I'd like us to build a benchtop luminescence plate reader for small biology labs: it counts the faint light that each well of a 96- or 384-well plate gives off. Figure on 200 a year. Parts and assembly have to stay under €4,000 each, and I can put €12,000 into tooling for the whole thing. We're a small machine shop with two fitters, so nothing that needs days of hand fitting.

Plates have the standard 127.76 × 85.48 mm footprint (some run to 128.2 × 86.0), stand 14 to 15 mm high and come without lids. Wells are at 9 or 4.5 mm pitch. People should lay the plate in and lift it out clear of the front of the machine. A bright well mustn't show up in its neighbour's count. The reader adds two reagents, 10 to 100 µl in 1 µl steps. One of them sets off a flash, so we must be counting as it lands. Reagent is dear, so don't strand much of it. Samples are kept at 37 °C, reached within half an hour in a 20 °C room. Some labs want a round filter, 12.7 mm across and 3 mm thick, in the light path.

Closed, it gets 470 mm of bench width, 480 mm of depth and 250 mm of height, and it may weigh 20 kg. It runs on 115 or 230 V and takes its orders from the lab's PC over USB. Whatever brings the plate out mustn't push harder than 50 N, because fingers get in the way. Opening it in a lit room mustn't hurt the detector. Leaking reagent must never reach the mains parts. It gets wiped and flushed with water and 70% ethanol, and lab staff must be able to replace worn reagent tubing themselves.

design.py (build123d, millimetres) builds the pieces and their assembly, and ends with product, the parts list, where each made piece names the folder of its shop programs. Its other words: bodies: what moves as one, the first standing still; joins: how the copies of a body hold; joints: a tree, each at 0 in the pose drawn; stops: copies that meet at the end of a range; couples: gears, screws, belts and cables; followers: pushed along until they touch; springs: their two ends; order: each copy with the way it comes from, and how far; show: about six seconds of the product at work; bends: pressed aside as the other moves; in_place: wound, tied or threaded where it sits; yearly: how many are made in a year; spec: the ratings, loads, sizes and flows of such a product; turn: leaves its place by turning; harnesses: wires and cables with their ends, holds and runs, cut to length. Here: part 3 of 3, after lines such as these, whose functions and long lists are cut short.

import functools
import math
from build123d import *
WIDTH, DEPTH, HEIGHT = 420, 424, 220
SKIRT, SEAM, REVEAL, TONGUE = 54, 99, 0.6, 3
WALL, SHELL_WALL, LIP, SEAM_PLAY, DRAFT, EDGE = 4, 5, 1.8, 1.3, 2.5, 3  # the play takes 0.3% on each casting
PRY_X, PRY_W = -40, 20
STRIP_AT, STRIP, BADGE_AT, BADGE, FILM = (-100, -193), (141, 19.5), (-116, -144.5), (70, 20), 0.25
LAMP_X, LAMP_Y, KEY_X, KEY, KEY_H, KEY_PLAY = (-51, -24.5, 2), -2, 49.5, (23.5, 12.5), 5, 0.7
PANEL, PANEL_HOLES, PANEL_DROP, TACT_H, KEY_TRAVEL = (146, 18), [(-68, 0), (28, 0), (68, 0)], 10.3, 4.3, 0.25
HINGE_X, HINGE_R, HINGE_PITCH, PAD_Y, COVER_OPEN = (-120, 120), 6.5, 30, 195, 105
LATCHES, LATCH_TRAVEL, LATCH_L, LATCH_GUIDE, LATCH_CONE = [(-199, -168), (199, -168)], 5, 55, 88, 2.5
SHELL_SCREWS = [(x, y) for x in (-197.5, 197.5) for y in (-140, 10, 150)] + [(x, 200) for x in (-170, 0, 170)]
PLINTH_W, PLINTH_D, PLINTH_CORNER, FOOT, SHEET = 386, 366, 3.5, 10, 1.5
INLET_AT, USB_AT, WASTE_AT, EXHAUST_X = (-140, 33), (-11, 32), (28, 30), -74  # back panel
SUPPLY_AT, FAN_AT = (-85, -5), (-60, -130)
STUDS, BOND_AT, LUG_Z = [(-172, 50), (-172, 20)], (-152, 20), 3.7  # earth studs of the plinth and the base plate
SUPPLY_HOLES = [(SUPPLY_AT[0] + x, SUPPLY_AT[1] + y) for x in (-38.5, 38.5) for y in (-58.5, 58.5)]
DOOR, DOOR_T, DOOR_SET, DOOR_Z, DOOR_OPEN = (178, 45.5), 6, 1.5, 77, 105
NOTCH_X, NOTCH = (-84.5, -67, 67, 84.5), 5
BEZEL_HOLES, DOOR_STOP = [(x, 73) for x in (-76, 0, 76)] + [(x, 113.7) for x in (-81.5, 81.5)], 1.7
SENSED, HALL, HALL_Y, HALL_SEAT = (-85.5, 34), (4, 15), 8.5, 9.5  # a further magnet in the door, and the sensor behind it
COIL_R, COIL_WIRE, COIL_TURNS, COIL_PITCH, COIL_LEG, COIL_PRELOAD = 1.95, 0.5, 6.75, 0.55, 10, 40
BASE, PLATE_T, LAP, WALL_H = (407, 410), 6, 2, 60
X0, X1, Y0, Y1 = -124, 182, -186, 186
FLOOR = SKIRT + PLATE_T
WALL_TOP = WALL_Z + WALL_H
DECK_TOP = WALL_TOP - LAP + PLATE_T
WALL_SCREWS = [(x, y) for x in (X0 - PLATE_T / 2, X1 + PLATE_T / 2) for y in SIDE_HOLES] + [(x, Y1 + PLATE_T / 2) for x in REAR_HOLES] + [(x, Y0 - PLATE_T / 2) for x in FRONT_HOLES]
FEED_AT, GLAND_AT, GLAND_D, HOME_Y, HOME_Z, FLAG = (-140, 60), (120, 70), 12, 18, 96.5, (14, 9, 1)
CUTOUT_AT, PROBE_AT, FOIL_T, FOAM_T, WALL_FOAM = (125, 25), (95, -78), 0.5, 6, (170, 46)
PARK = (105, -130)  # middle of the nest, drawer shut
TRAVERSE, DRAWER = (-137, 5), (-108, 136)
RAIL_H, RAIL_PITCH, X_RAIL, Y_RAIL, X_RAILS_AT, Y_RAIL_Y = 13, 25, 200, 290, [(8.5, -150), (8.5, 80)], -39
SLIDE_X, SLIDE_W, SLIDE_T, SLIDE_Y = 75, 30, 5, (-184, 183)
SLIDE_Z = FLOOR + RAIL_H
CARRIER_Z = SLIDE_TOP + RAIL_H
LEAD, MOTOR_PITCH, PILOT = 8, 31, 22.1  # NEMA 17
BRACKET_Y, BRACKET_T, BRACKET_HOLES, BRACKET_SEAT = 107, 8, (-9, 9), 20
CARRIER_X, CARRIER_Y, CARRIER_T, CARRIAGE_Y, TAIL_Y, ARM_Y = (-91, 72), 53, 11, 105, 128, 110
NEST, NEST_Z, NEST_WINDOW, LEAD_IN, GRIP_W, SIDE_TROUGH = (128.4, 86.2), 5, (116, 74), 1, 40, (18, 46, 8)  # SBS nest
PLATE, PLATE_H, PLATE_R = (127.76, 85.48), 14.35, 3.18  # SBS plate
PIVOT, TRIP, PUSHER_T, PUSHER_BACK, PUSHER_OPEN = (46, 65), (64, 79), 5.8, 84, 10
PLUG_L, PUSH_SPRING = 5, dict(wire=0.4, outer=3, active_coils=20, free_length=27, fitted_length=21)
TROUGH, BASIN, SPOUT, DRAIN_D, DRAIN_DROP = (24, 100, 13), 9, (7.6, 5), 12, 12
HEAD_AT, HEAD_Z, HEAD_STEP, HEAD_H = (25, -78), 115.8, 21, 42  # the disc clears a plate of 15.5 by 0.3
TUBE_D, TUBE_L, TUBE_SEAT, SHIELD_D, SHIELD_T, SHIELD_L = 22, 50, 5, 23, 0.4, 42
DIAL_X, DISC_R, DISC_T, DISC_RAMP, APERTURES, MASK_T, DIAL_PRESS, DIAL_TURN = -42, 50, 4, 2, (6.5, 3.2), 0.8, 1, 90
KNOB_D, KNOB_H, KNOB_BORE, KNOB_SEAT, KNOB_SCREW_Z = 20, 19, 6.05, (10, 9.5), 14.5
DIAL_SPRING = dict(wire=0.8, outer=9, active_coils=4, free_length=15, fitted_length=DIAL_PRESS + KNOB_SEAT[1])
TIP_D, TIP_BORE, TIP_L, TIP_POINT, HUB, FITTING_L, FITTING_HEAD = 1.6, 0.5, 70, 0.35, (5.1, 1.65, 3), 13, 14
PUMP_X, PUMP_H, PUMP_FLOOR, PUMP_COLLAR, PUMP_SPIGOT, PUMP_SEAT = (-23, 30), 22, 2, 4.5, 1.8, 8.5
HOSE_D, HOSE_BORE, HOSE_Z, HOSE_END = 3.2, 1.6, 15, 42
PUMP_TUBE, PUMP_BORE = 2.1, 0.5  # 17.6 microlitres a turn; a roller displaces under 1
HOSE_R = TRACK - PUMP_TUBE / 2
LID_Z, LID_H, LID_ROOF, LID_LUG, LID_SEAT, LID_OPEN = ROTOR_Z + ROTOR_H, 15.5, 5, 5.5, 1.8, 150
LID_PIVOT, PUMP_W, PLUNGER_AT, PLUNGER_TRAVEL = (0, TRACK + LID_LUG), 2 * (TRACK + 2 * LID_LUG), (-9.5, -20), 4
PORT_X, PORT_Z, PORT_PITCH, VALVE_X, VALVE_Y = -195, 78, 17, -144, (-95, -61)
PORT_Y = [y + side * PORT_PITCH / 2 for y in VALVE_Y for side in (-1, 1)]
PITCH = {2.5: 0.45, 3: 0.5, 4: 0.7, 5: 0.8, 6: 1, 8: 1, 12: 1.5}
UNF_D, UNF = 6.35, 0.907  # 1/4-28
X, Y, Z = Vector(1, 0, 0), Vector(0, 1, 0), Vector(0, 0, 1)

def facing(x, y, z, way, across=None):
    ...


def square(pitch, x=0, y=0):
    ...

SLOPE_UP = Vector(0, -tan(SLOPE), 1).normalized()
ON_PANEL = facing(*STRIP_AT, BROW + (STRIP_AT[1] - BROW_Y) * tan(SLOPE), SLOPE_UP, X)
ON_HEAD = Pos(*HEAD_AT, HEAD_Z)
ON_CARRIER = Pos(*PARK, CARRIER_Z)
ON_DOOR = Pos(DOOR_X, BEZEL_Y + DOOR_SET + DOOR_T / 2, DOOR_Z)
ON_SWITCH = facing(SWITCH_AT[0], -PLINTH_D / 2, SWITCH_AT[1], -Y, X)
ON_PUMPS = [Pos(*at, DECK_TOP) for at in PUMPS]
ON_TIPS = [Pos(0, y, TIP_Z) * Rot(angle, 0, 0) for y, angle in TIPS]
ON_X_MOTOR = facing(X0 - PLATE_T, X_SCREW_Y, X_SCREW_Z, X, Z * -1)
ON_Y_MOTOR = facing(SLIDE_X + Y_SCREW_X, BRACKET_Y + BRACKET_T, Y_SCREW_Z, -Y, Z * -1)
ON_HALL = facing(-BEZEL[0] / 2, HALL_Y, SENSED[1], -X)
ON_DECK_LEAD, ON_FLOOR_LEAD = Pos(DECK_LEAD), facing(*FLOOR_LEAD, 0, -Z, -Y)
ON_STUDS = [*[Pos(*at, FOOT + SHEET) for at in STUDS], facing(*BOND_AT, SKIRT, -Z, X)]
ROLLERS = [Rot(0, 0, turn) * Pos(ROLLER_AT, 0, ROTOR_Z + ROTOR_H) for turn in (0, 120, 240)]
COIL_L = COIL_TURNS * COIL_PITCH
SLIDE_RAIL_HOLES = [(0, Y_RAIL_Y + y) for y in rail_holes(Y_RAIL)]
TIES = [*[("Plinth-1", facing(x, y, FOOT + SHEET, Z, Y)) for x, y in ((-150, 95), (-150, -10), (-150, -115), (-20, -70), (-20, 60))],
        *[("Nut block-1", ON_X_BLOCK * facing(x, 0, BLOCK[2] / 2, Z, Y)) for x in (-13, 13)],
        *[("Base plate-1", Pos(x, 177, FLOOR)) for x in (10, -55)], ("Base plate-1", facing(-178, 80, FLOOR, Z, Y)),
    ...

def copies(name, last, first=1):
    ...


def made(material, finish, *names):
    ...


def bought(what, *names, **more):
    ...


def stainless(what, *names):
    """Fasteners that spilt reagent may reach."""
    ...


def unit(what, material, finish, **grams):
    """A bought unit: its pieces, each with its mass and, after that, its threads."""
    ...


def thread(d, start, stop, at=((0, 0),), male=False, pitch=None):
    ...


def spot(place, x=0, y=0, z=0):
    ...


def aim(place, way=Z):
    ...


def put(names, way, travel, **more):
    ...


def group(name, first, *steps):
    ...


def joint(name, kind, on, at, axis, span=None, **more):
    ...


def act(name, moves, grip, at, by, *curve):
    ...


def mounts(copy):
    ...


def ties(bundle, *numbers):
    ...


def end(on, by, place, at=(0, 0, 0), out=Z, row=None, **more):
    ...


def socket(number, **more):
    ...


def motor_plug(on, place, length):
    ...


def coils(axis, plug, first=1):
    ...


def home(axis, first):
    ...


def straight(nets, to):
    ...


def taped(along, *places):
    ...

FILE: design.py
def hose(name, a, b, *run, d=HOSE_D, bore=HOSE_BORE, of="silicone", **more):
    return {"name": name, "after": "Detector screw-1", **more, "ends": {"a": a, "b": b}, "runs": [["a", *run, "b"]], "cables": [{"kind": f"black {of} hose, bore {bore}", "d": d, "from": "a", "to": "b"}]}


HERE, ON_SUPPLY, ON_INLET = Location(), Pos(*SUPPLY_AT, FOOT + SHEET), facing(INLET_AT[0], PLINTH_D / 2, INLET_AT[1], Y, Z)
TUBE_LEADS = (0, TUBE_D / 2, HEAD_H + TUBE_SEAT + TUBE_L - 4)
UNIONS = [end(f"Union-{2 * k + n}", "fitting", pump, (HOSE_END + 8, side * HOSE_R, HOSE_Z), X) for k, pump in enumerate(ON_PUMPS) for n, side in ((1, -1), (2, 1))]
HARNESSES = [
    {"name": "Mains", "after": "Earth nut-1", "holds": ties(5, 1, 2, 3),
     "ends": {"inlet": end("Mains inlet-1", "spade 6.3", ON_INLET, (0, 3, -32), -Z, pins={pin: spot(ON_INLET, x, y, -32) for pin, x, y in (("L", -7, 3), ("N", 7, 3), ("E", 0, 7))}),
              "switch": end("Switch housing-1", "spade 4.8", ON_SWITCH, (3.5, 0, FILM - 20), -Z, pitch=7), "supply": end("Power supply-1", "fork M3.5", ON_SUPPLY, (-7, 70, 17), Y, pitch=9.5),
              "stud": end("Earth stud-1", "ring M4", ON_STUDS[0], (0, 0, LUG_Z), Y, Z)},
     "runs": [["inlet", 52, "t1", 110, "t2", 110, "t3", 40, "switch"], ["supply", 115, [-110, 115, 25], [-140, 120, 20], "t1"], ["stud", 44, "t1"]],
     "wires": [["L", "inlet.L", "switch.1", "0.75 mm2 brown", 1.5], ["L_ON", "switch.2", "supply.1", "0.75 mm2 brown", 1.5], ["N", "inlet.N", "supply.2", "0.75 mm2 blue", 1.5],
               ["PE", "inlet.E", "stud.1", "0.75 mm2 green-yellow"], ["PE", "stud.1", "supply.3", "0.75 mm2 green-yellow"]]},
    {"name": "Bonding", "after": "Detector screw-1",  # long enough to tighten its lug nuts with the plinth 120 below, which is done only now
     "ends": {"plinth": end("Earth stud-2", "ring M4", ON_STUDS[1], (0, 0, LUG_Z), -Y, Z), "base": end("Earth stud-3", "ring M4", ON_STUDS[2], (0, 0, LUG_Z), Y, Z)},
     "runs": [["base", 190, [-148, -40, 38], [-160, -70, 30], [-174, -45, 22], "plinth"]], "wires": [["PE", "plinth.1", "base.1", "0.75 mm2 green-yellow"]]},
    {"name": "Fan", "after": "Earth nut-1", "holds": ties(2.2, 4, 5),
     "ends": {"fan": end("Fan frame-1", "lead", HERE, (FAN_AT[0] + 30, FAN_AT[1] + 15, FOOT + 5), X), "supply": end("Power supply-1", "fork M3.5", ON_SUPPLY, (35.75, 70, 17), Y, pitch=9.5)},
     "runs": [["fan", 55, "t4", 135, "t5", 95, [-25, 100, 22], [-45, 102, 27], "supply"]], "wires": [["GND", "fan.1", "supply.1", "AWG22 black", 0.1], ["+24V", "fan.2", "supply.2", "AWG22 red", 0.1]]},
    {"name": "Power", "after": "Detector screw-1", "holds": {**ties(6, 11, 21), "gland": {"by": "Floor gland-1", "at": [*FEED_AT, FLOOR + 13], "along": list(Z)}},
     "ends": {"ctl": socket(1, fitted_in_place=True), "usb": socket(2, fitted_in_place=True), "supply": end("Power supply-1", "fork M3.5", ON_SUPPLY, (16.75, 70, 17), Y, pitch=9.5),
              "port": end("USB socket-1", "lead", HERE, (USB_AT[0], PLINTH_D / 2 - SHEET - 24, USB_AT[1]), -Y), "foil": end("Floor heater-1", "lead", Pos(0, 0, SKIRT) * ON_FLOOR_LEAD, (0, 6, 1.8), Y)},
     "runs": [["ctl", 88, "t11", 34, "gland", 105, [-140, 78, 34], [-132, 103, 42], "t21", 170, [-75, 125, 38], [-60, 150, 26], [-55, 120, 22], "supply"], ["usb", 90, [-132, 61, 140], "t11"],
              ["t21", 160, [-70, 100, 40], [-30, 88, 36], "port"], ["t21", 55, "foil"]],
     "wires": [["VIN", "ctl.1", "supply.2", "AWG18 red", 6], ["GND", "ctl.2", "supply.1", "AWG18 black", 6], ["SERIES", "ctl.3", "foil.1", "AWG20 white", 3.4], ["HEATER", "ctl.4", "foil.2", "AWG20 blue", 3.4]],
     "cables": [{"kind": "4x0.09 screened USB cable", "d": 3, "from": "usb", "to": "port", "cores": [[net, str(k), str(k), colour, 0.1] for k, (net, colour) in enumerate((("VBUS", "red"), ("USB_DM", "white"), ("USB_DP", "green"), ("GND", "black")), 1)]}]},
    {"name": "Drawer", "after": "Sensor nut-1", "holds": {**ties(4.2, 6, 7, 8, 9, 14), "gland": {"by": "Gland-1", "at": [X0 - PLATE_T - 13, *GLAND_AT], "along": list(X)}},
     "ends": {"ctl": socket(4, fitted_in_place=True, after="@deck"), "motor": motor_plug("Y motor-1", ON_Y_MOTOR, 40), "home": end("Home sensor-2", "lead", HERE, (SLIDE_X, BRACKET_Y + 22.2, HOME_Z), Y)},
     "runs": [["motor", 38, "t6"], ["home", 28, "t6"], {"via": ["t6", 55, [45, 164, 98], "t7", 185, [100, 177, 97], [117, 177, 80], [95, 177, 65], "t8", 68, "t9", 114, "gland"], "cover": "braid"},
              ["gland", 115, [-168, 112, 90], [-150, 99, 125], "t14", 50, "ctl"]],
     "wires": coils("Y", "motor") + home("Y", 6)},
    {"name": "Traverse", "after": "Detector screw-1", "holds": {**ties(4.2, 13), **ties(2.5, 10)},
     "ends": {"ctl": socket(3), "motor": motor_plug("X motor-1", ON_X_MOTOR, 40), "home": end("Home sensor-1", "lead", HERE, (X0 - 22.2, HOME_Y, HOME_Z), -X)},
     "runs": [["ctl", 50, "t13", 80, [-155, 126, 118], "motor"], ["home", 90, "t10", 135, [-185, 115, 95], [-160, 126, 126], "t13"]], "wires": coils("X", "motor") + home("X", 5)},
    {"name": "Injectors", "after": "Detector screw-1", "holds": {**ties(4.5, 12), **ties(5.5, 15), "y": {"at": [-192, 8, 105], "along": list(Y)}},
     "ends": {"ctl": socket(5), **{f"pump {k}": motor_plug(f"Pump motor-{k}", pump * Pos(0, 0, WALL_TOP - DECK_TOP) * Rot(0, 0, -90), 34) for k, pump in enumerate(ON_PUMPS, 1)},
              **{f"valve {k}": end(f"Valve-{k}", "lead", HERE, (VALVE_X - 6, y - 10, FLOOR + 26)) for k, y in enumerate(VALVE_Y, 1)}},
     "runs": [["pump 1", 100, [-196, -110, 100], "t12", 60, "y", 90, [-160, 24, 125], "t15", 85, "ctl"], ["valve 1", 95, "t12"], ["valve 2", 70, "t12"], ["pump 2", 40, "y"]],
     "wires": coils("M", "pump 1") + coils("P", "pump 2", 5) + [[net, f"ctl.{6 + 2 * k + n}", f"valve {k}.{n}", f"AWG26 {colour}", 0.1] for k, m in ((1, "M"), (2, "P")) for n, net, colour in ((1, "+24V_AUX", "red"), (2, f"{m}_VALVE", "black"))]},
    {"name": "Heater", "after": "Board screw-1", "holds": ties(3.2, 17),
     "ends": {"ctl": socket(10), "foil": end("Deck heater-1", "lead", Pos(0, 0, DECK_TOP) * ON_DECK_LEAD, (0, 6, 1.5), Y), "cutout": end("Thermal cutout-1", "spade 6.3", Pos(*CUTOUT_AT, DECK_TOP), (0, 0, 20), Z, Y, pitch=12)},
     "runs": [["ctl", 70, "t17", 52, "foil"], ["cutout", 70, "t17"]],
     "wires": [["+24V", "ctl.1", "cutout.1", "AWG20 red", 3.4], ["WARM", "cutout.2", "foil.1", "AWG20 red", 3.4], ["SERIES", "foil.2", "ctl.2", "AWG20 white", 3.4]]},
    {"name": "Sensors", "after": "Detector screw-1", "holds": {**taped("y", (76, 50), (76, -35), (76, -130)), **taped("x", (0, -170))},
     "ends": {"ctl": socket(12), "probe": end("Thermistor-1", "lead", HERE, (*PROBE_AT, DECK_TOP + 8)), "door": end("Door sensor-1", "lead", ON_DOOR * ON_HALL, (0, 0, HALL[1] - HALL_SEAT))},
     "runs": [["ctl", 70, "y 1", 87, "y 2", 97, "y 3", 100, "x 1", 65, [-22, -195, 126], "door"], ["y 2", 62, "probe"]],
     "wires": [[net, f"ctl.{k}", to, f"AWG28 {colour} flex", 0.02] for k, (net, to, colour) in enumerate((("+5V", "door.1", "brown"), ("DOOR", "door.2", "black"), ("GND", "door.3", "blue"), ("CHAMBER", "probe.1", "white"), ("GND", "probe.2", "white")), 1)]},
    {"name": "Lamps", "after": "Detector screw-1", "holds": taped("y", (62, 5)), "ends": {"ctl": socket(9), "lamps": {"board": "Lamp board-1", "ref": "J1"}},
     "runs": [["ctl", 60, "y 1", 105, [70, -30, 145], "lamps"]], "wires": straight("+3V3 REF1 REF2 REF3 REF4 NTC GND".split(), "lamps")},
    {"name": "Detector supply", "after": "Detector screw-1", "ends": {"ctl": socket(7), "tube": end("Photomultiplier-1", "lead", ON_HEAD * Rot(0, 0, 30), TUBE_LEADS, Y)},
     "runs": [["ctl", 155, "tube"]], "wires": straight("+5V_TUBE GAIN GND".split(), "tube")},
    {"name": "Detector signal", "after": "Detector screw-1", "ends": {"ctl": socket(8), "tube": end("Photomultiplier-1", "lead", ON_HEAD, TUBE_LEADS, Y)},
     "runs": [["ctl", 150, "tube"]], "cables": [{"kind": "coax RG178", "d": 1.8, "from": "ctl", "to": "tube"}]},
    {"name": "Panel", "after": "Hinge screw-1", "holds": ties(3, 16, 18, 19, 20), "ends": {"ctl": socket(6), "panel": {"board": "Panel board-1", "ref": "J1"}},
     "runs": [["panel", 115, "t18", 133, "t19", 133, "t20"], {"via": ["t20", 220, [-75, 185, 175], [-30, 180, 140], "t16"], "cover": "braid"}, ["t16", 120, [55, 165, 145], [20, 148, 162], "ctl"]],
     "wires": straight("+3V3 LAMP1 LAMP2 LAMP3 KEY GND".split(), "panel")},
    *[hose(f"Inlet {k}", end(f"Inlet-{k}", "fitting", HERE, (PORT_X + 14.1, y, PORT_Z), X), end(f"Valve-{(k + 1) // 2}", "fitting", HERE, (VALVE_X - 16, y, PORT_Z), -X), 21) for k, y in enumerate(PORT_Y, 1)],
    *[hose(f"Suction {k}", end(f"Valve-{k}", "fitting", HERE, (VALVE_X, y, FLOOR + 32)), UNIONS[k], 110, [-125, y, 137], [-96, (y + UNIONS[k]["at"][1]) / 2, 137]) for k, y in enumerate(VALVE_Y, 1)],
    *[hose(f"Delivery {k}", UNIONS[3 * k - 3], end(f"Tip-{k}", "fitting", ON_HEAD * tip, (0, 0, TIP_L)), 185, d=2.5, bore=1.5, of="FEP") for k, tip in enumerate(ON_TIPS, 1)],
    hose("Waste", end("Drain elbow-1", "fitting", HERE, (HEAD_AT[0], HEAD_AT[1] + 17, SKIRT - DRAIN_DROP), Y), end("Waste port-1", "fitting", HERE, (WASTE_AT[0], PLINTH_D / 2 - 16.5, WASTE_AT[1]), -Y), 170, [70, -10, 40], "t22", 130, d=6, bore=4, after="Earth nut-1", holds=ties(6, 22)),
]
MOTOR_THREADS = thread(3, 0, -4.5, square(MOTOR_PITCH))
RAILS = "profile rail and carriage miniature 12, long, {} long, 3.72 kN"
SCREW_MOTOR = "NEMA 17 stepper motor with Tr8 x 8 lead screw {} long and nut, 0.42 N m, 90 N"
DRAWER_OUT, LATCH_OUT = -DRAWER[1] * 360 / LEAD, 360 * LATCH_TRAVEL / PITCH[4]
STAGE_TORQUE = 90  # N mm at the 0.36 A that the sense resistors allow: the drawer stalls at about 35 N

product = {
    "name": "Luminescence microplate reader",
    "yearly": 200,
    "pieces": {
        **made("cast polyurethane", "#e4e3df paint", "Cover", "Hatch", "Lower shell"),
        **made("steel DC01", "#5a5a5c paint", "Plinth"),
        **made("aluminium 6063-T6", "aluminium", "Side angle", "Partition"),
        **made("steel DC01", "zinc steel", "Home flag"),
        **made("aluminium 6061-T6", "black anodised aluminium", "Base plate", "Front wall", "Rear wall", "Left wall", "Right wall", "Deck", "Cross slide", "Motor bracket", "Nut block", "Carrier",
               "Head", "Aperture disc", "Dial knob", "Open ring", "Cover plate", "Pump wheel"),
        **made("ABS", "#17171a plastic", "Bezel", "Door", "Detector adapter"),
        **made("ABS", "#f0b070 plastic", "Key"),
        **made("acetal (POM)", "black plastic", "Pusher", "Pump housing", "Pump lid", "Head mount"),
        **made("acetal (POM)", "white plastic", "Roller"),
        **made("PP", "black plastic", "Trough"),
        **made("PEEK", "#c8b48c plastic", "Tip adapter"),
        **made("polyester film", "clear", "Lamp window"),
        **made("stainless steel 316", "stainless steel", "Tip"),
        **made("nickel alloy mu-metal", "steel", "Magnetic shield"),
        **made("polyester film", "#3a3c48 plastic", "Control strip", "Badge"),
        **made("polyester film", "#77777a plastic", "Switch plate"),
        **made("foam", "black foam", "Door gasket", "Mount gasket", "Detector gasket", "Key seal", "Deck insulation", "Floor insulation", "Wall insulation"),
        **made("stainless steel 304", "stainless steel", "Door spring", "Pusher spring", "Dial spring"),
        **made("FR4", "green", "Controller board", "Panel board"),
        **made("FR4", "black", "Lamp board"),

        **stainless("ISO4762 M3x8", "X rail screw", "Y rail screw", "Y motor screw", "Carrier screw"),
        **stainless("ISO7380 M3x10", "Upright screw"),
        **stainless("ISO4762 M3x10", "X motor screw", "Nut screw", "Block screw", "Valve screw"),
        **stainless("ISO4762 M3x12", "Detector screw"),
        **stainless("ISO4762 M3x16", "Head screw", "Pump screw"),
        **stainless("ISO4762 M3x25", "Bracket screw"),
        **stainless("ISO4762 M4x10", "Shell screw"),
        **stainless("ISO4762 M4x12", "Angle screw"),
        **bought("NYLON M4", "Angle washer"),
        **stainless("ISO7089 M4", "Shell washer"),
        **bought("ISO7380 M3x4", "Supply screw"),
        **stainless("ISO7380 M3x6", "Socket screw", "Cutout screw", "Board screw"),
        **stainless("ISO7380 M3x8", "Slide screw"),
        **bought("ISO7380 M3x35", "Fan screw"),
        **bought("ISO7380 M4x8", "Plinth screw", "Partition screw"),
        **stainless("ISO10642 M3x8", "Cover plate screw", "Pump motor screw"),
        **stainless("ISO10642 M3x10", "Wall screw", "Deck screw"),
        **stainless("ISO10642 M3x12", "Bezel screw"),
        **bought("ISO10642 M5x12", "Hinge screw"),
        **bought("ISO7045 M2.5x6", "Lamp screw"),
        **bought("ISO7045 M4x8", "Foot screw"),
        **bought("TAPPING 2.9x8", "Panel screw"),
        **bought("TAPPING 2.9x9.5", "Hatch screw"),
        **stainless("ISO4026 M3x6", "Knob screw", "Wheel screw"),
        **stainless("ISO4026 M4x5", "Spring plug"),
        **bought("ISO10511 M3", "Fan nut"),
        **bought("ISO4032 M4", "Earth nut"),
        **stainless("ISO4035 M5", "Inlet nut"),
        **stainless("ISO4035 M8x1", "Waste nut", "Sensor nut"),
        **stainless("BALL 4", "Index ball"),
        **unit("pin 3 x 10, knurled at one end", "stainless steel", "stainless steel", Mount_pin=0.6),
        **unit("pin 3 x 24, knurled at one end", "stainless steel", "stainless steel", Trip_pin=1.3),
        **unit("pin 3 x 36, knurled at one end", "stainless steel", "stainless steel", Door_pin=2),
        **bought("MAGNET 4x4", "Magnet"),
        **stainless("ISO2338 6x45", "Dial shaft"),
        **bought("CLINCH M4", "Clinch nut"),
        **bought("STUD M4x20", "Earth stud"),  # its seat is masked from paint and anodising
        **bought("ISO10511 M4", "Lug nut"),  # it clamps the ring terminals on the earth nut
        **bought("INSERT M5x8", "Hinge insert"),
        **bought("INSERT M4x8", "Latch insert"),
        **bought("DIN6799 3.2", "E-clip"),
        **bought("ORING 8x1.5", "Lamp seal", material="rubber EPDM", finish="black rubber"),
        **unit("knurled thumb screw M4 x 12, with collar, head 16 x 9.5", "stainless steel 303", "stainless steel", Thumb_screw=(8.7, thread(4, 0, -12, male=True))),
        **unit("index plunger M8x1, pin 4, travel 4, no rest position", "zinc steel", "zinc steel", Plunger_body=(6, thread(8, 0, -15, male=True)), Plunger_pin=6),
        **unit("toothed lock washer DIN 6798 M4", "spring steel", "zinc steel", Earth_washer=0.1),
        **unit("shoulder screw 4 x 6, M3, with locking patch", "stainless steel", "stainless steel", Shoulder_screw=(2, thread(3, 0, -7, male=True))),
        **unit("brass standoff M3 x 10, male-female", "brass", "brass", Standoff=(2, thread(3, 0, -6, male=True) + thread(3, 10, 4))),
        **unit("knurled captive screw M4 x 55, with hexagon socket", "stainless steel", "stainless steel", Captive_screw=(14, thread(4, LATCH_L - 10, LATCH_L, male=True))),
        **unit("rubber foot 20 x 10, screw hole M4, 9 kg", "rubber", "black rubber", Foot=3),
        **unit("self-adhesive cable tie mount 10 x 10", "PA6", "white plastic", Tie_mount=0.3),
        **unit("cable gland M12 x 1.5, IP68, thread 6 long, seal for 4 wires and a cable", "PA6", "black plastic", Floor_gland=(4, thread(12, 0, -6, male=True))),
        **unit("cable gland M12 x 1.5, thread 6 long, seal for 7 wires", "PA6", "black plastic", Gland=(4, thread(12, 0, -6, male=True))),
        **unit(RAILS.format(X_RAIL), "bearing steel", "ground steel", X_rail=130, X_carriage=(54, thread(3, RAIL_H, RAIL_H - 3.5, square(20)))),
        **unit(RAILS.format(Y_RAIL), "bearing steel", "ground steel", Y_rail=189, Y_carriage=(54, thread(3, RAIL_H, RAIL_H - 3.5, square(20)))),
        **unit(SCREW_MOTOR.format(200), "steel", "steel", X_motor=(274, MOTOR_THREADS), X_lead_screw=(67, thread(8, 3, 200, male=True, pitch=2)), X_nut=(14, thread(8, -10, 5, pitch=2))),
        **unit(SCREW_MOTOR.format(300), "steel", "steel", Y_motor=(274, MOTOR_THREADS), Y_lead_screw=(100, thread(8, 3, 300, male=True, pitch=2)), Y_nut=(14, thread(8, -10, 5, pitch=2))),
        **unit("NEMA 17 stepper motor 34 long, shaft 5 with flat, 0.26 N m", "steel", "steel", Pump_motor=(215, MOTOR_THREADS), Pump_shaft=5),
        **unit(f"torque hinge 50 x 50, left, 2 N m, stop at {COVER_OPEN} degrees, for M5", "zinc die-cast", "black powder coated", Fixed_leaf=71, Moving_leaf=49),
        **unit("fan 60 x 25, 24 V 2 W, 38 m3/h", "PBT-GF30", "black plastic", Fan_frame=38, Fan_rotor=26),
        **unit("snap-in rocker switch 250 V 6 A for a cut-out 19.2 x 13", "PA6", "black plastic", Switch_housing=3, Switch_rocker=1),
        **unit("tactile switch 6 x 6 x 4.3, surface mount, 3.5 N, with return spring", "PA6", "black plastic", Key_switch=0.2, Key_button=0.1),
        **unit("IEC appliance inlet C14, 10 A, with fuse T 3.15 A, snap-in, 1.5 mm panel", "PA6", "black plastic", Mains_inlet=16),
        **unit("panel socket USB-B with lead", "PVC", "black plastic", USB_socket=(12, thread(3, 0, -6, [(-13.5, 0), (13.5, 0)]))),
        **unit("mains power supply in a metal cage, 100 to 240 V in, 24 V 150 W out", "aluminium", "aluminium", Power_supply=(480, thread(3, 0, 3, [(x - SUPPLY_AT[0], y - SUPPLY_AT[1]) for x, y in SUPPLY_HOLES]))),
        **unit("self-adhesive etched foil heater 272 x 348, 12 V 40 W", "polyimide", "#b8741a plastic", Deck_heater=50),  # the two foils lie in series
        **unit("self-adhesive etched foil heater 295 x 356, 12 V 40 W", "polyimide", "#b8741a plastic", Floor_heater=70),  # it also seals the screw holes over the mains parts
        **unit("thermistor probe 10k, screw-in M4 x 6, with lead", "stainless steel", "stainless steel", Thermistor=(3, thread(4, 0, -6, male=True))),
        **unit("Hall sensor 4 x 15, 15 mT, NPN 5 V, with lead", "PBT-GF30", "black plastic", Door_sensor=1),
        **unit("bimetal disc thermostat, 60 C, opens when hot, 10 A", "phenolic", "black plastic", Thermal_cutout=5),
        **unit("inductive sensor M8 x 22, flush, 2 mm, NPN 24 V, with lead", "stainless steel", "stainless steel", Home_sensor=(8, thread(8, 0, 22, male=True))),
        **unit("photomultiplier module 22 x 50, head-on, 5 V 0.5 W, high voltage built in", "glass", "black plastic", Photomultiplier=40),
        **unit("polished light guide rod 10 x 27", "quartz glass", "clear", Light_guide=5),
        **unit("neutral density glass 8 x 2, density 4", "glass", "clear", Grey_glass=0.3),  # lets only a trace of the lamps' light through, and stops stray light
        **unit("3/2 isolation solenoid valve 24 V 2.5 W, barbs for hose 1.6, with wall plate", "PEEK", "black plastic", Valve=45),
        **unit("bulkhead union M5, barbs for hose 1.6", "PVDF", "white plastic", Inlet=(1, thread(5, 0, -8, male=True))),
        **unit("bulkhead union M8 x 1, barbs for hose 4", "PVDF", "white plastic", Waste_port=(2, thread(8, 0, -8, male=True))),
        **unit("finger-tight fitting 1/4-28, long head, for tube 1.6", "PEEK", "black plastic", Tip_fitting=(1, thread(UNF_D, 0, -FITTING_L, male=True, pitch=UNF))),
        **unit("reducing union, barb for hose 1.6, steel nipple for tube 0.5", "PVDF", "white plastic", Union=0.2),
        **unit("elbow M12 x 1.5 with face seal, barb for hose 4", "PP", "black plastic", Drain_elbow=(3, thread(DRAIN_D, 0, PLATE_T - LAP, male=True))),
        **bought("two-stop pump tube 2.1 x 0.5", "Pump tube", material="silicone", finish="white rubber", grams=1, tube=PUMP_TUBE),
        **bought("microplate, 96 wells", "Microplate", material="PS", finish="white plastic", grams=55, prop=True),
    },
    "bodies": {
        "frame": ["Base plate-1"],
        "traverse": [*copies("X carriage", 2), "Cross slide-1", *copies("Slide screw", 8), "Y rail-1", *copies("Y rail screw", len(SLIDE_RAIL_HOLES)), "Motor bracket-1", *copies("Bracket screw", 2), "Nut block-1", *copies("Upright screw", 2),
                     "X nut-1", *copies("Nut screw", 2), "Y motor-1", *copies("Y motor screw", 4), "Home sensor-2", "Sensor nut-2", *mounts("Nut block-1")],
        "drawer": ["Y carriage-1", "Carrier-1", *copies("Home flag", 2), *copies("Carrier screw", 4), *copies("Block screw", 2), "Nut block-2", "Y nut-1", *copies("Nut screw", 4, 3), "Shoulder screw-9", "Spring plug-1", "Pusher spring-1"],
        "x screw": ["X lead screw-1"],
        "y screw": ["Y lead screw-1"],
        "pusher": ["Pusher-1", "Trip pin-1"],
        "plate": ["Microplate-1"],
        "door": ["Door-1", *copies("Magnet", 7, 4)],
        "cover": ["Cover-1", "Hatch-1", *copies("Hatch screw", 3), *copies("Hinge insert", 8, 5), *copies("Moving leaf", 2), *copies("Hinge screw", 8, 5), *copies("Latch insert", 2),
                  "Badge-1", "Lamp window-1", "Control strip-1", "Panel board-1", "Key switch-1", *copies("Panel screw", 3), *mounts("Cover-1")],
        "key": ["Key-1", "Key seal-1", "Key button-1"],  # the seal keeps the cap on the button
        "rocker": ["Switch rocker-1"],
        "fan": ["Fan rotor-1"],
        "dial": ["Aperture disc-1", "Dial shaft-1", "Index ball-1", "Dial knob-1", "Knob screw-1"],
        **{f"latch {k}": [f"Captive screw-{k}", f"E-clip-{k}"] for k in (1, 2)},
        **{f"pump {k}": [f"Pump shaft-{k}", f"Pump wheel-{k}", f"Wheel screw-{k}", *copies("Shoulder screw", 3 * k, 3 * k - 2)] for k in (1, 2)},
        **{f"roller {k}": [f"Roller-{k}"] for k in range(1, 7)},
        **{f"pump lid {k}": [f"Pump lid-{k}", f"Plunger body-{k}"] for k in (1, 2)},
        **{f"pump latch {k}": [f"Plunger pin-{k}"] for k in (1, 2)},
    },
    "joins": [
        *[[name, "Plinth-1", "press"] for name in (*copies("Clinch nut", 4), *copies("Earth stud", 2))],
        *[[name, "Plinth-1", "snap"] for name in ("Switch housing-1", "Mains inlet-1")],
        *[[name, "Lower shell-1", "overmould"] for name in copies("Hinge insert", 4)],  # knurled inserts, cast in; drawn plain
        *[[name, "Cover-1", "overmould"] for name in (*copies("Hinge insert", 8, 5), *copies("Latch insert", 2))],
        *[[name, "Bezel-1", "press"] for name in copies("Door pin", 2)],
        *[[name, "Aperture disc-1", "press"] for name in ("Dial shaft-1", "Index ball-1")],
        *[[name, "Deck-1", "press"] for name in copies("Mount pin", 2)],
        *[[f"Tip-{k}", f"Tip adapter-{k}", "glue"] for k in (1, 2)],
        *[[f"Union-{k}", f"Pump tube-{(k + 1) // 2}", "press"] for k in range(1, 5)],  # the tube is stretched over the nipples
        ["Trip pin-1", "Pusher-1", "press"], ["Earth stud-3", "Base plate-1", "press"], ["Trough-1", "Base plate-1", "rests"],
        *[[name, on, "glue"] for on, names in (("Bezel-1", [*copies("Magnet", 3), *copies("Door gasket", 2), "Door sensor-1"]), ("Door-1", copies("Magnet", 7, 4)), ("Carrier-1", copies("Home flag", 2)),
                                               ("Right wall-1", copies("Wall insulation", 2)), ("Rear wall-1", ["Wall insulation-3"]), ("Cover-1", ["Badge-1", "Lamp window-1", "Control strip-1"])) for name in names],
        *[[*pair, "glue"] for pair in (("Spring plug-1", "Carrier-1"), ("Knob screw-1", "Dial knob-1"), ("Wheel screw-1", "Pump wheel-1"), ("Wheel screw-2", "Pump wheel-2"))],  # thread locker
        ["Switch plate-1", "Plinth-1", "glue"], ["Key seal-1", "Key-1", "glue"], ["Mount gasket-1", "Deck-1", "glue"], ["Detector gasket-1", "Detector adapter-1", "glue"],
        ["Deck heater-1", "Deck-1", "glue"], ["Deck insulation-1", "Deck heater-1", "glue"], ["Floor heater-1", "Base plate-1", "glue"], ["Floor insulation-1", "Floor heater-1", "glue"],
        ["Grey glass-1", "Head-1", "glue"], ["Magnetic shield-1", "Detector adapter-1", "glue"], ["Photomultiplier-1", "Magnetic shield-1", "glue"],  # in black silicone, against stray light
        ["Key switch-1", "Panel board-1", "solder"], *[[f"Tie mount-{k}", on, "glue"] for k, (on, _) in enumerate(TIES, 1)],
    ],
    "joints": [
        joint("traverse", "slide", "frame", (SLIDE_X, 0, SLIDE_Z), X, TRAVERSE),
        joint("drawer", "slide", "traverse", (*PARK, CARRIER_Z), -Y, DRAWER),
        joint("x screw", "hinge", "frame", spot(ON_X_MOTOR), X, [-v * 360 / LEAD for v in TRAVERSE[::-1]]),
        joint("y screw", "hinge", "traverse", spot(ON_Y_MOTOR), -Y, [-v * 360 / LEAD for v in DRAWER[::-1]]),
        joint("pusher", "hinge", "drawer", spot(ON_CARRIER, *PIVOT, NEST_Z), Z, (0, PUSHER_OPEN)),  # in an empty nest it goes on to -3, where its pin meets the carrier
        joint("plate", "slide", "drawer", spot(ON_CARRIER, 0, 0, NEST_Z), Z, (0, 20), comes_out=True, lifts_off=True, after={"y screw": DRAWER_OUT}),
        joint("door", "hinge", "frame", spot(ON_DOOR), X, (0, DOOR_OPEN)),
        joint("cover", "hinge", "frame", (0, DEPTH / 2, SEAM), -X, (0, COVER_OPEN), after={f"latch {k}": LATCH_OUT for k in (1, 2)}, holds_by=["Moving leaf-1", "Fixed leaf-1"]),  # both hinges brake and stop it
        *[joint(f"latch {k}", "screw", "frame", (*at, SKIRT), -Z, (0, LATCH_OUT), pitch=PITCH[4]) for k, at in enumerate(LATCHES, 1)],  # captive in the frame, but threaded in the cover
        joint("key", "slide", "cover", spot(ON_PANEL, KEY_X), aim(ON_PANEL, -Z), (0, KEY_TRAVEL)),
        joint("rocker", "hinge", "frame", spot(ON_SWITCH, 0, 0, FILM + 1), aim(ON_SWITCH, Y), (0, 20), holds_by=["Switch rocker-1", "Switch housing-1"]),
        joint("fan", "hinge", "frame", (*FAN_AT, FOOT), Z),
        joint("dial", "turn-slide", "frame", spot(ON_HEAD, DIAL_X), Z, range={"slide": [-DIAL_PRESS, 0], "turn": [0, DIAL_TURN]}, after={"cover": COVER_OPEN, "dial.slide": -DIAL_PRESS}),
        *[joint(f"pump {k}", "hinge", "frame", spot(pump), Z) for k, pump in enumerate(ON_PUMPS, 1)],
        *[joint(f"roller {3 * k + n}", "hinge", f"pump {k + 1}", spot(pump * place), Z) for k, pump in enumerate(ON_PUMPS) for n, place in enumerate(ROLLERS, 1)],
        *[joint(f"pump lid {k}", "hinge", "frame", spot(pump, *LID_PIVOT, LID_Z), -Z, (0, LID_OPEN), after={"cover": COVER_OPEN, f"pump latch {k}": PLUNGER_TRAVEL}, holds_by=[f"Plunger pin-{k}", f"Pump housing-{k}"]) for k, pump in enumerate(ON_PUMPS, 1)],
        *[joint(f"pump latch {k}", "slide", f"pump lid {k}", spot(pump, *PLUNGER_AT, LID_Z + LID_H), Z, (0, PLUNGER_TRAVEL), after={"cover": COVER_OPEN}) for k, pump in enumerate(ON_PUMPS, 1)],
    ],
    "stops": [{"joint": name, "at": at, "between": pair} for name, at, pair in (
        ("traverse", TRAVERSE[0], ["Home flag-1", "Left wall-1"]), ("traverse", TRAVERSE[1], ["Carrier-1", "Right wall-1"]),
        ("drawer", DRAWER[0], ["Home flag-2", "Motor bracket-1"]), ("drawer", DRAWER[1], ["Nut block-2", "Front wall-1"]),
        ("plate", 0, ["Microplate-1", "Carrier-1"]), ("door", 0, ["Door-1", "Bezel-1"]), ("cover", 0, ["Cover-1", "Lower shell-1"]), ("cover", COVER_OPEN, ["Moving leaf-1", "Fixed leaf-1"]),
        *[(f"latch {k}", LATCH_OUT, [f"E-clip-{k}", "Lower shell-1"]) for k in (1, 2)],
        *[(f"pump lid {k}", at, [f"Pump lid-{k}", f"Pump housing-{k}"]) for k in (1, 2) for at in (0, LID_OPEN)])],
    "couples": [{"follows": "traverse", "drive": "x screw", "ratio": -LEAD / 360, "between": ["X nut-1", "X lead screw-1"], "starts": 4},
                {"follows": "drawer", "drive": "y screw", "ratio": -LEAD / 360, "between": ["Y nut-1", "Y lead screw-1"], "starts": 4}],

    "followers": [{"joint": "door", "between": ["Door-1", "Carrier-1"], "toward": -1}, {"joint": "pusher", "between": ["Trip pin-1", "Front wall-1"], "toward": -1}],
    "bends": [[f"Pump tube-{(k + 2) // 3}", f"Roller-{k}"] for k in range(1, 7)],  # each roller presses the tube's wall in as it passes
    "springs": [
        {"copy": "Pusher spring-1", "from": ["drawer", spot(ON_CARRIER, TRIP[0], ARM_Y - PLUG_L, NEST_Z + 2.5)], "to": ["pusher", spot(ON_CARRIER, TRIP[0], PUSHER_BACK, NEST_Z + 2.5)]},
        {"copy": "Dial spring-1", "from": ["frame", spot(ON_HEAD, DIAL_X, 0, HEAD_STEP)], "to": ["dial", spot(ON_HEAD, DIAL_X, 0, HEAD_STEP + DIAL_SPRING["fitted_length"])]},
        *[{"copy": f"Door spring-{k}", "from": ["frame", spot(ON_DOOR, x - COIL_L / 2, COIL_LEG, COIL_R)], "to": ["door", spot(ON_DOOR, x + COIL_L / 2, COIL_R, COIL_LEG)]} for k, x in enumerate(NOTCH_X, 1)],
    ],
    "order": [
        {"put": ["Base plate-1"]},
        put(["Trough-1", "Floor gland-1", "Earth stud-3", *mounts("Base plate-1")[:3]], Z, 25), put(mounts("Base plate-1")[3:], -Z, 20),
        *[put(name, -Z, 15) for name in ("Earth washer-3", "Earth nut-3", "Lug nut-3")],
        *[put([f"X rail-{k}", f"X carriage-{k}"], Z, 20) for k in (1, 2)],
        put([*copies("X rail screw", 6), *copies("X rail screw", 14, 9)], Z, 20),
        put([*copies("X rail screw", 8, 7), *copies("X rail screw", 16, 15)], Z, 20, aside={name: [-60, 0, 0] for name in copies("X carriage", 2)}),
        group("slide", "Cross slide-1",
              put(["Y rail-1", "Y carriage-1"], Z, 20), put(copies("Y rail screw", 6), Z, 20), put(copies("Y rail screw", 12, 7), Z, 20, aside={"Y carriage-1": [0, -60, 0]}),
              put(["Motor bracket-1", "Nut block-1"], Z, 30), put(copies("Upright screw", 2), -Z, 20), put(copies("Bracket screw", 2), Z, 35), put(mounts("Nut block-1"), Z, 10), put("Home sensor-2", Y, 25), put("Sensor nut-2", Y, 20),
              put(["Y motor-1", "Y lead screw-1", "Y nut-1"], Y, 320), put(copies("Y motor screw", 4), -Y, 12),
              put("Nut block-2", -Y, 160), put(copies("Nut screw", 4, 3), Y, 15)),
        put("@slide", Z, 40), put(copies("Slide screw", 8), Z, 20),
        group("pusher", "Pusher-1", put("Trip pin-1", Z, 30)),
        group("carrier", "Carrier-1", put("@pusher", Z, 30), put("Shoulder screw-9", Z, 20), put("Pusher spring-1", Y, 30), put(["Spring plug-1", "Home flag-2"], Y, 10), put("Home flag-1", -X, 10)),
        put("@carrier", Z, 30), put([*copies("Carrier screw", 4), *copies("Block screw", 2)], Z, 20),
        put(["Left wall-1", "Right wall-1"], Z, 70),
        put(["X motor-1", "X lead screw-1", "X nut-1"], -X, 220), put(copies("X motor screw", 4), X, 15), put(copies("Nut screw", 2), -X, 15),
        put(["Home sensor-1", "Gland-1", *mounts("Left wall-1")], -X, 25), put("Sensor nut-1", -X, 20),
        put(["Rear wall-1", *copies("Valve", 2)], Z, 70), put(copies("Valve screw", 4), -X, 20),
        group("lower shell", copies("Hinge insert", 4), {"put": ["Lower shell-1"], "in_place": "poured"}, put(copies("Inlet", 4), -X, 30), put(copies("Inlet nut", 4), X, 15)),
        put("@lower shell", Z, 80), put(copies("Shell washer", len(SHELL_SCREWS)), Z, 5), put(copies("Shell screw", len(SHELL_SCREWS)) + mounts("Lower shell-1"), Z, 15),
        put(copies("Captive screw", 2), -Z, 60), put(copies("E-clip", 2), -Y, 8),
        group("flap", "Door-1", put(copies("Magnet", 7, 4), Y, 10), put(copies("Door spring", 4), -Z, 15)),
        group("door", "Bezel-1", put(copies("Magnet", 3), -Y, 15), put("Door gasket-1", -Y, 15), put("Door gasket-2", Y, 10), put("Door sensor-1", -X, 15),
              put("@flap", -Y, 20), put("Door pin-1", -X, 40), put("Door pin-2", X, 40)),
        group("front", "Front wall-1", put("@door", -Y, 30), put(copies("Bezel screw", len(BEZEL_HOLES)), Y, 15)),
        put("@front", Z, 70), put(copies("Wall screw", len(WALL_SCREWS)), -Z, 20), put(copies("Wall insulation", 3), Z, 50),
        put("Floor heater-1", -Z, 20), put("Floor insulation-1", -Z, 20), put("Drain elbow-1", -Z, 20), put(copies("Angle washer", 6), -Z, 10), put(copies("Side angle", 2), -Z, 30), put(copies("Angle screw", 6), -Z, 30),
        group("disc", "Aperture disc-1", put(["Dial shaft-1", "Index ball-1"], Z, 10)),
        *[group(f"tip {k}", f"Tip-{k}", put(f"Tip adapter-{k}", aim(tip), 40)) for k, tip in enumerate(ON_TIPS, 1)],
        group("detector", "Detector adapter-1", put("Magnetic shield-1", Z, 20), put("Photomultiplier-1", Z, 60), put("Detector gasket-1", -Z, 10)),
        *[group(f"wheel {k}", f"Pump wheel-{k}", put(copies("Roller", 3 * k, 3 * k - 2), Z, 10), put(copies("Shoulder screw", 3 * k, 3 * k - 2), Z, 20)) for k in (1, 2)],
        *[group(f"tube {k}", f"Pump tube-{k}", put(copies("Union", 2 * k, 2 * k - 1), X, 10)) for k in (1, 2)],
        group("head", "Head mount-1",
              put("Head-1", Z, 20), put(copies("Head screw", 4), Z, 25), put("@disc", -Z, 50), put("Dial spring-1", Z, 25), put("Dial knob-1", Z, 25), put("Knob screw-1", -X, 10),
              put("Light guide-1", Z, 35), put("Open ring-1", Z, 10), put("Cover plate-1", Z, 10), put(copies("Cover plate screw", 2), Z, 15),
              *[put(name, X, 10) for name in ("Grey glass-1", "Lamp seal-1", "Lamp board-1", copies("Lamp screw", 2))],
              *[step for k, tip in enumerate(ON_TIPS, 1) for step in (put(f"@tip {k}", aim(tip), 50), put(f"Tip fitting-{k}", aim(tip), 40))]),
        group("deck", "Deck-1",
              put(["Deck heater-1", "Mount gasket-1", "Thermal cutout-1", "Thermistor-1", *copies("Mount pin", 2), *mounts("Deck-1")], Z, 25), put(copies("Cutout screw", 2), Z, 15), put("Deck insulation-1", Z, 25),
              *[put([f"Pump motor-{k}", f"Pump shaft-{k}"], -Z, 30) for k in (1, 2)], put(copies("Pump motor screw", 4), Z, 15),
              put(copies("Pump housing", 2), Z, 25), put(copies("Pump screw", 4), Z, 30),
              put(["@wheel 1", "@wheel 2"], Z, 25), put(copies("Wheel screw", 2), -X, 25), put(["@tube 1", "@tube 2"], Z, 15),
              put(copies("Pump lid", 2), Z, 15), put(copies("Shoulder screw", 8, 7), Z, 30), *[put([f"Plunger body-{k}", f"Plunger pin-{k}"], Z, 25) for k in (1, 2)],
              put(copies("Standoff", 4), Z, 10), put("Controller board-1", Z, 20), put(copies("Board screw", 4), Z, 15)),
        put("Microplate-1", Z, 30),  # the user lays it in the open drawer of the finished reader
        put("@deck", Z, 70), put(copies("Deck screw", len(WALL_SCREWS)), Z, 15),
        put("@head", Z, 20), put(copies("Thumb screw", 4), Z, 15), put("@detector", Z, 30), put(copies("Detector screw", 2), Z, 25),
        group("plinth", "Plinth-1",
              put([*copies("Clinch nut", 4), *mounts("Plinth-1"), "Partition-1"], Z, 45), put(mounts("Partition-1"), X, 10),
              put([*copies("Earth stud", 2), *copies("Foot", 4)], -Z, 20), put(copies("Foot screw", 4), -Z, 20),
              put("Switch plate-1", -Y, 10), put(["Switch housing-1", "Switch rocker-1"], -Y, 30), put(["Mains inlet-1", "Waste port-1"], Y, 40),
              put(["USB socket-1", "Waste nut-1"], -Y, 20), put(copies("Socket screw", 2), Y, 10),
              put("Power supply-1", Z, 50), put(["Fan frame-1", "Fan rotor-1"], Z, 50), put([*copies("Supply screw", 4), *copies("Fan screw", 4), *copies("Partition screw", 3)], -Z, 40),
              put(copies("Earth washer", 2), Z, 15), put([*copies("Fan nut", 4), *copies("Earth nut", 2)], Z, 15), put(copies("Lug nut", 2), Z, 15)),
        put("@plinth", -Z, 50), put(copies("Plinth screw", 3), X, 15), put(copies("Plinth screw", 6, 4), -X, 15),
        group("key", "Key-1", put("Key seal-1", SLOPE_UP, 10)), group("panel", "Panel board-1", put(["Key switch-1", "Key button-1"], SLOPE_UP, 10)),
        group("cover", [*copies("Hinge insert", 8, 5), *copies("Latch insert", 2)], {"put": ["Cover-1"], "in_place": "poured"},
              put("Hatch-1", Z, 30), put(copies("Hatch screw", 3) + mounts("Cover-1"), -Z, 15), put(["Badge-1", "Lamp window-1"], SLOPE_UP, 10), put("Control strip-1", SLOPE_UP, 10),
              put("@key", -SLOPE_UP, 10), put("@panel", -SLOPE_UP, 10), put(copies("Panel screw", 3), -SLOPE_UP, 10)),
        put("@cover", Z, 110),
        *[put([f"Fixed leaf-{k}", f"Moving leaf-{k}"], Y, 15) for k in (1, 2)], put(copies("Hinge screw", 8), Y, 20),
    ],
    "harnesses": HARNESSES,
    "show": [{"move": {"key": KEY_TRAVEL}, "seconds": 0.2}, {"move": {"key": 0}, "seconds": 0.2}, {"light": True, "seconds": 0.2},
             {"move": {"y screw": DRAWER_OUT}, "seconds": 1.5}, {"move": {"plate": 20}, "seconds": 0.5}, {"move": {"plate": 0}, "seconds": 0.5},
             {"move": {"y screw": 0}, "seconds": 1.5}, {"move": {"x screw": 3600, "y screw": 2340}, "seconds": 1}, {"move": {"pump 1": 1020}, "seconds": 0.6, "steady": True}],
    "spec": {
        "size": [WIDTH, 430, HEIGHT], "grams": 16400, "volts": 230, "watts": 150,
        "mates": [["Carrier-1", "SBS nest"], ["Head-1", "1/4-28 port"]],
        "wetted": [*copies("Tip", 2), *copies("Pump tube", 2), *copies("Union", 4), *copies("Valve", 2), *copies("Inlet", 4), "Trough-1", "Drain elbow-1", "Waste port-1"], "meets": ["water", "ethanol"], "range_c": [15, 45], "hot": {"Deck heater-1": 55, "Floor heater-1": 55},
        "flows": [{"of": "water", "bar": 1, "in": spot(ON_HEAD * tip, z=TIP_L - 1), "out": spot(ON_HEAD * tip, z=0.5), "bore": 0.5} for tip in ON_TIPS],
        "work": [{"drive": "y screw", "by": "motor", "out": "drawer", "travel": DRAWER[1] - DRAWER[0], "newtons": 20, "rated": STAGE_TORQUE},
                 {"drive": "x screw", "by": "motor", "out": "traverse", "travel": TRAVERSE[1] - TRAVERSE[0], "newtons": 20, "rated": STAGE_TORQUE}],
        "loads": [{"on": "Carrier-1", "newtons": 10, "way": list(-Z), "at": spot(ON_CARRIER, 0, 0, NEST_Z)}],
        "acts": [
            act("switch on", "rocker", "Switch rocker-1", spot(ON_SWITCH, 6, 0, 3.5), ["toggle spring"], (0, 0.5), (8, 3), (12, -1), (20, 0)),
            act("key press", "key", "Key-1", spot(ON_PANEL, KEY_X, 0, KEY_H - WALL - KEY_PLAY), ["snap dome"], (0, 0.3), (0.15, 3), (0.2, 2), (KEY_TRAVEL, 4)),
            act("plate in nest", "plate", "Microplate-1", spot(ON_CARRIER, 0, -PLATE[1] / 2 + 2, NEST_Z + 9), [], (20, -0.5), (0, -0.5)),
            act("pull the door open", "door", "Door-1", spot(ON_DOOR, 0, -DOOR_T / 2, 41), copies("Door spring", 4) + copies("Magnet", 6), (0, 4), (0.7, 6), (10, 0.7), (90, 1.4)),
            act("loosen a cover screw", "latch 2", "Captive screw-2", [LATCHES[1][0], LATCHES[1][1] - 4.6, SKIRT - 10], [["Captive screw-2", "Latch insert-2"], ["Captive screw-2", "Base plate-1"]], (0, 150), (60, 10), (LATCH_OUT, 5)),
            act("swing the cover up", "cover", "Cover-1", [PRY_X, -DEPTH / 2, SEAM + 2], [["Moving leaf-1", "Fixed leaf-1"], ["Moving leaf-2", "Fixed leaf-2"]], (0, 18.5), (45, 13.5), (90, 6), (COVER_OPEN, 4)),
            act("press the aperture dial", "dial.slide", "Dial knob-1", spot(ON_HEAD, DIAL_X, 0, HEAD_STEP + DIAL_PRESS + KNOB_H), ["Dial spring-1"], (0, 6), (-DIAL_PRESS, 8)),
            act("turn the aperture dial", "dial.turn", "Dial knob-1", spot(ON_HEAD, DIAL_X, KNOB_D / 2, HEAD_STEP + 12), ["Dial spring-1", ["Dial spring-1", "Dial knob-1"], "friction of the spring's ends"], (0, 10), (DIAL_TURN, 10)),
            act("pull a pump's latch pin", "pump latch 1", "Plunger pin-1", spot(ON_PUMPS[0], *PLUNGER_AT, LID_Z + LID_H + 17), ["the plunger's own spring"], (0, 4), (PLUNGER_TRAVEL, 10)),
            act("swing a pump lid aside", "pump lid 1", "Pump lid-1", spot(ON_PUMPS[0], PUMP_X[0], -20, LID_Z + LID_H / 2), ["the pinched tube", "friction of the pivot"], (0, -4), (3, 0.1), (LID_OPEN, 0.1)),
        ],
    },
}
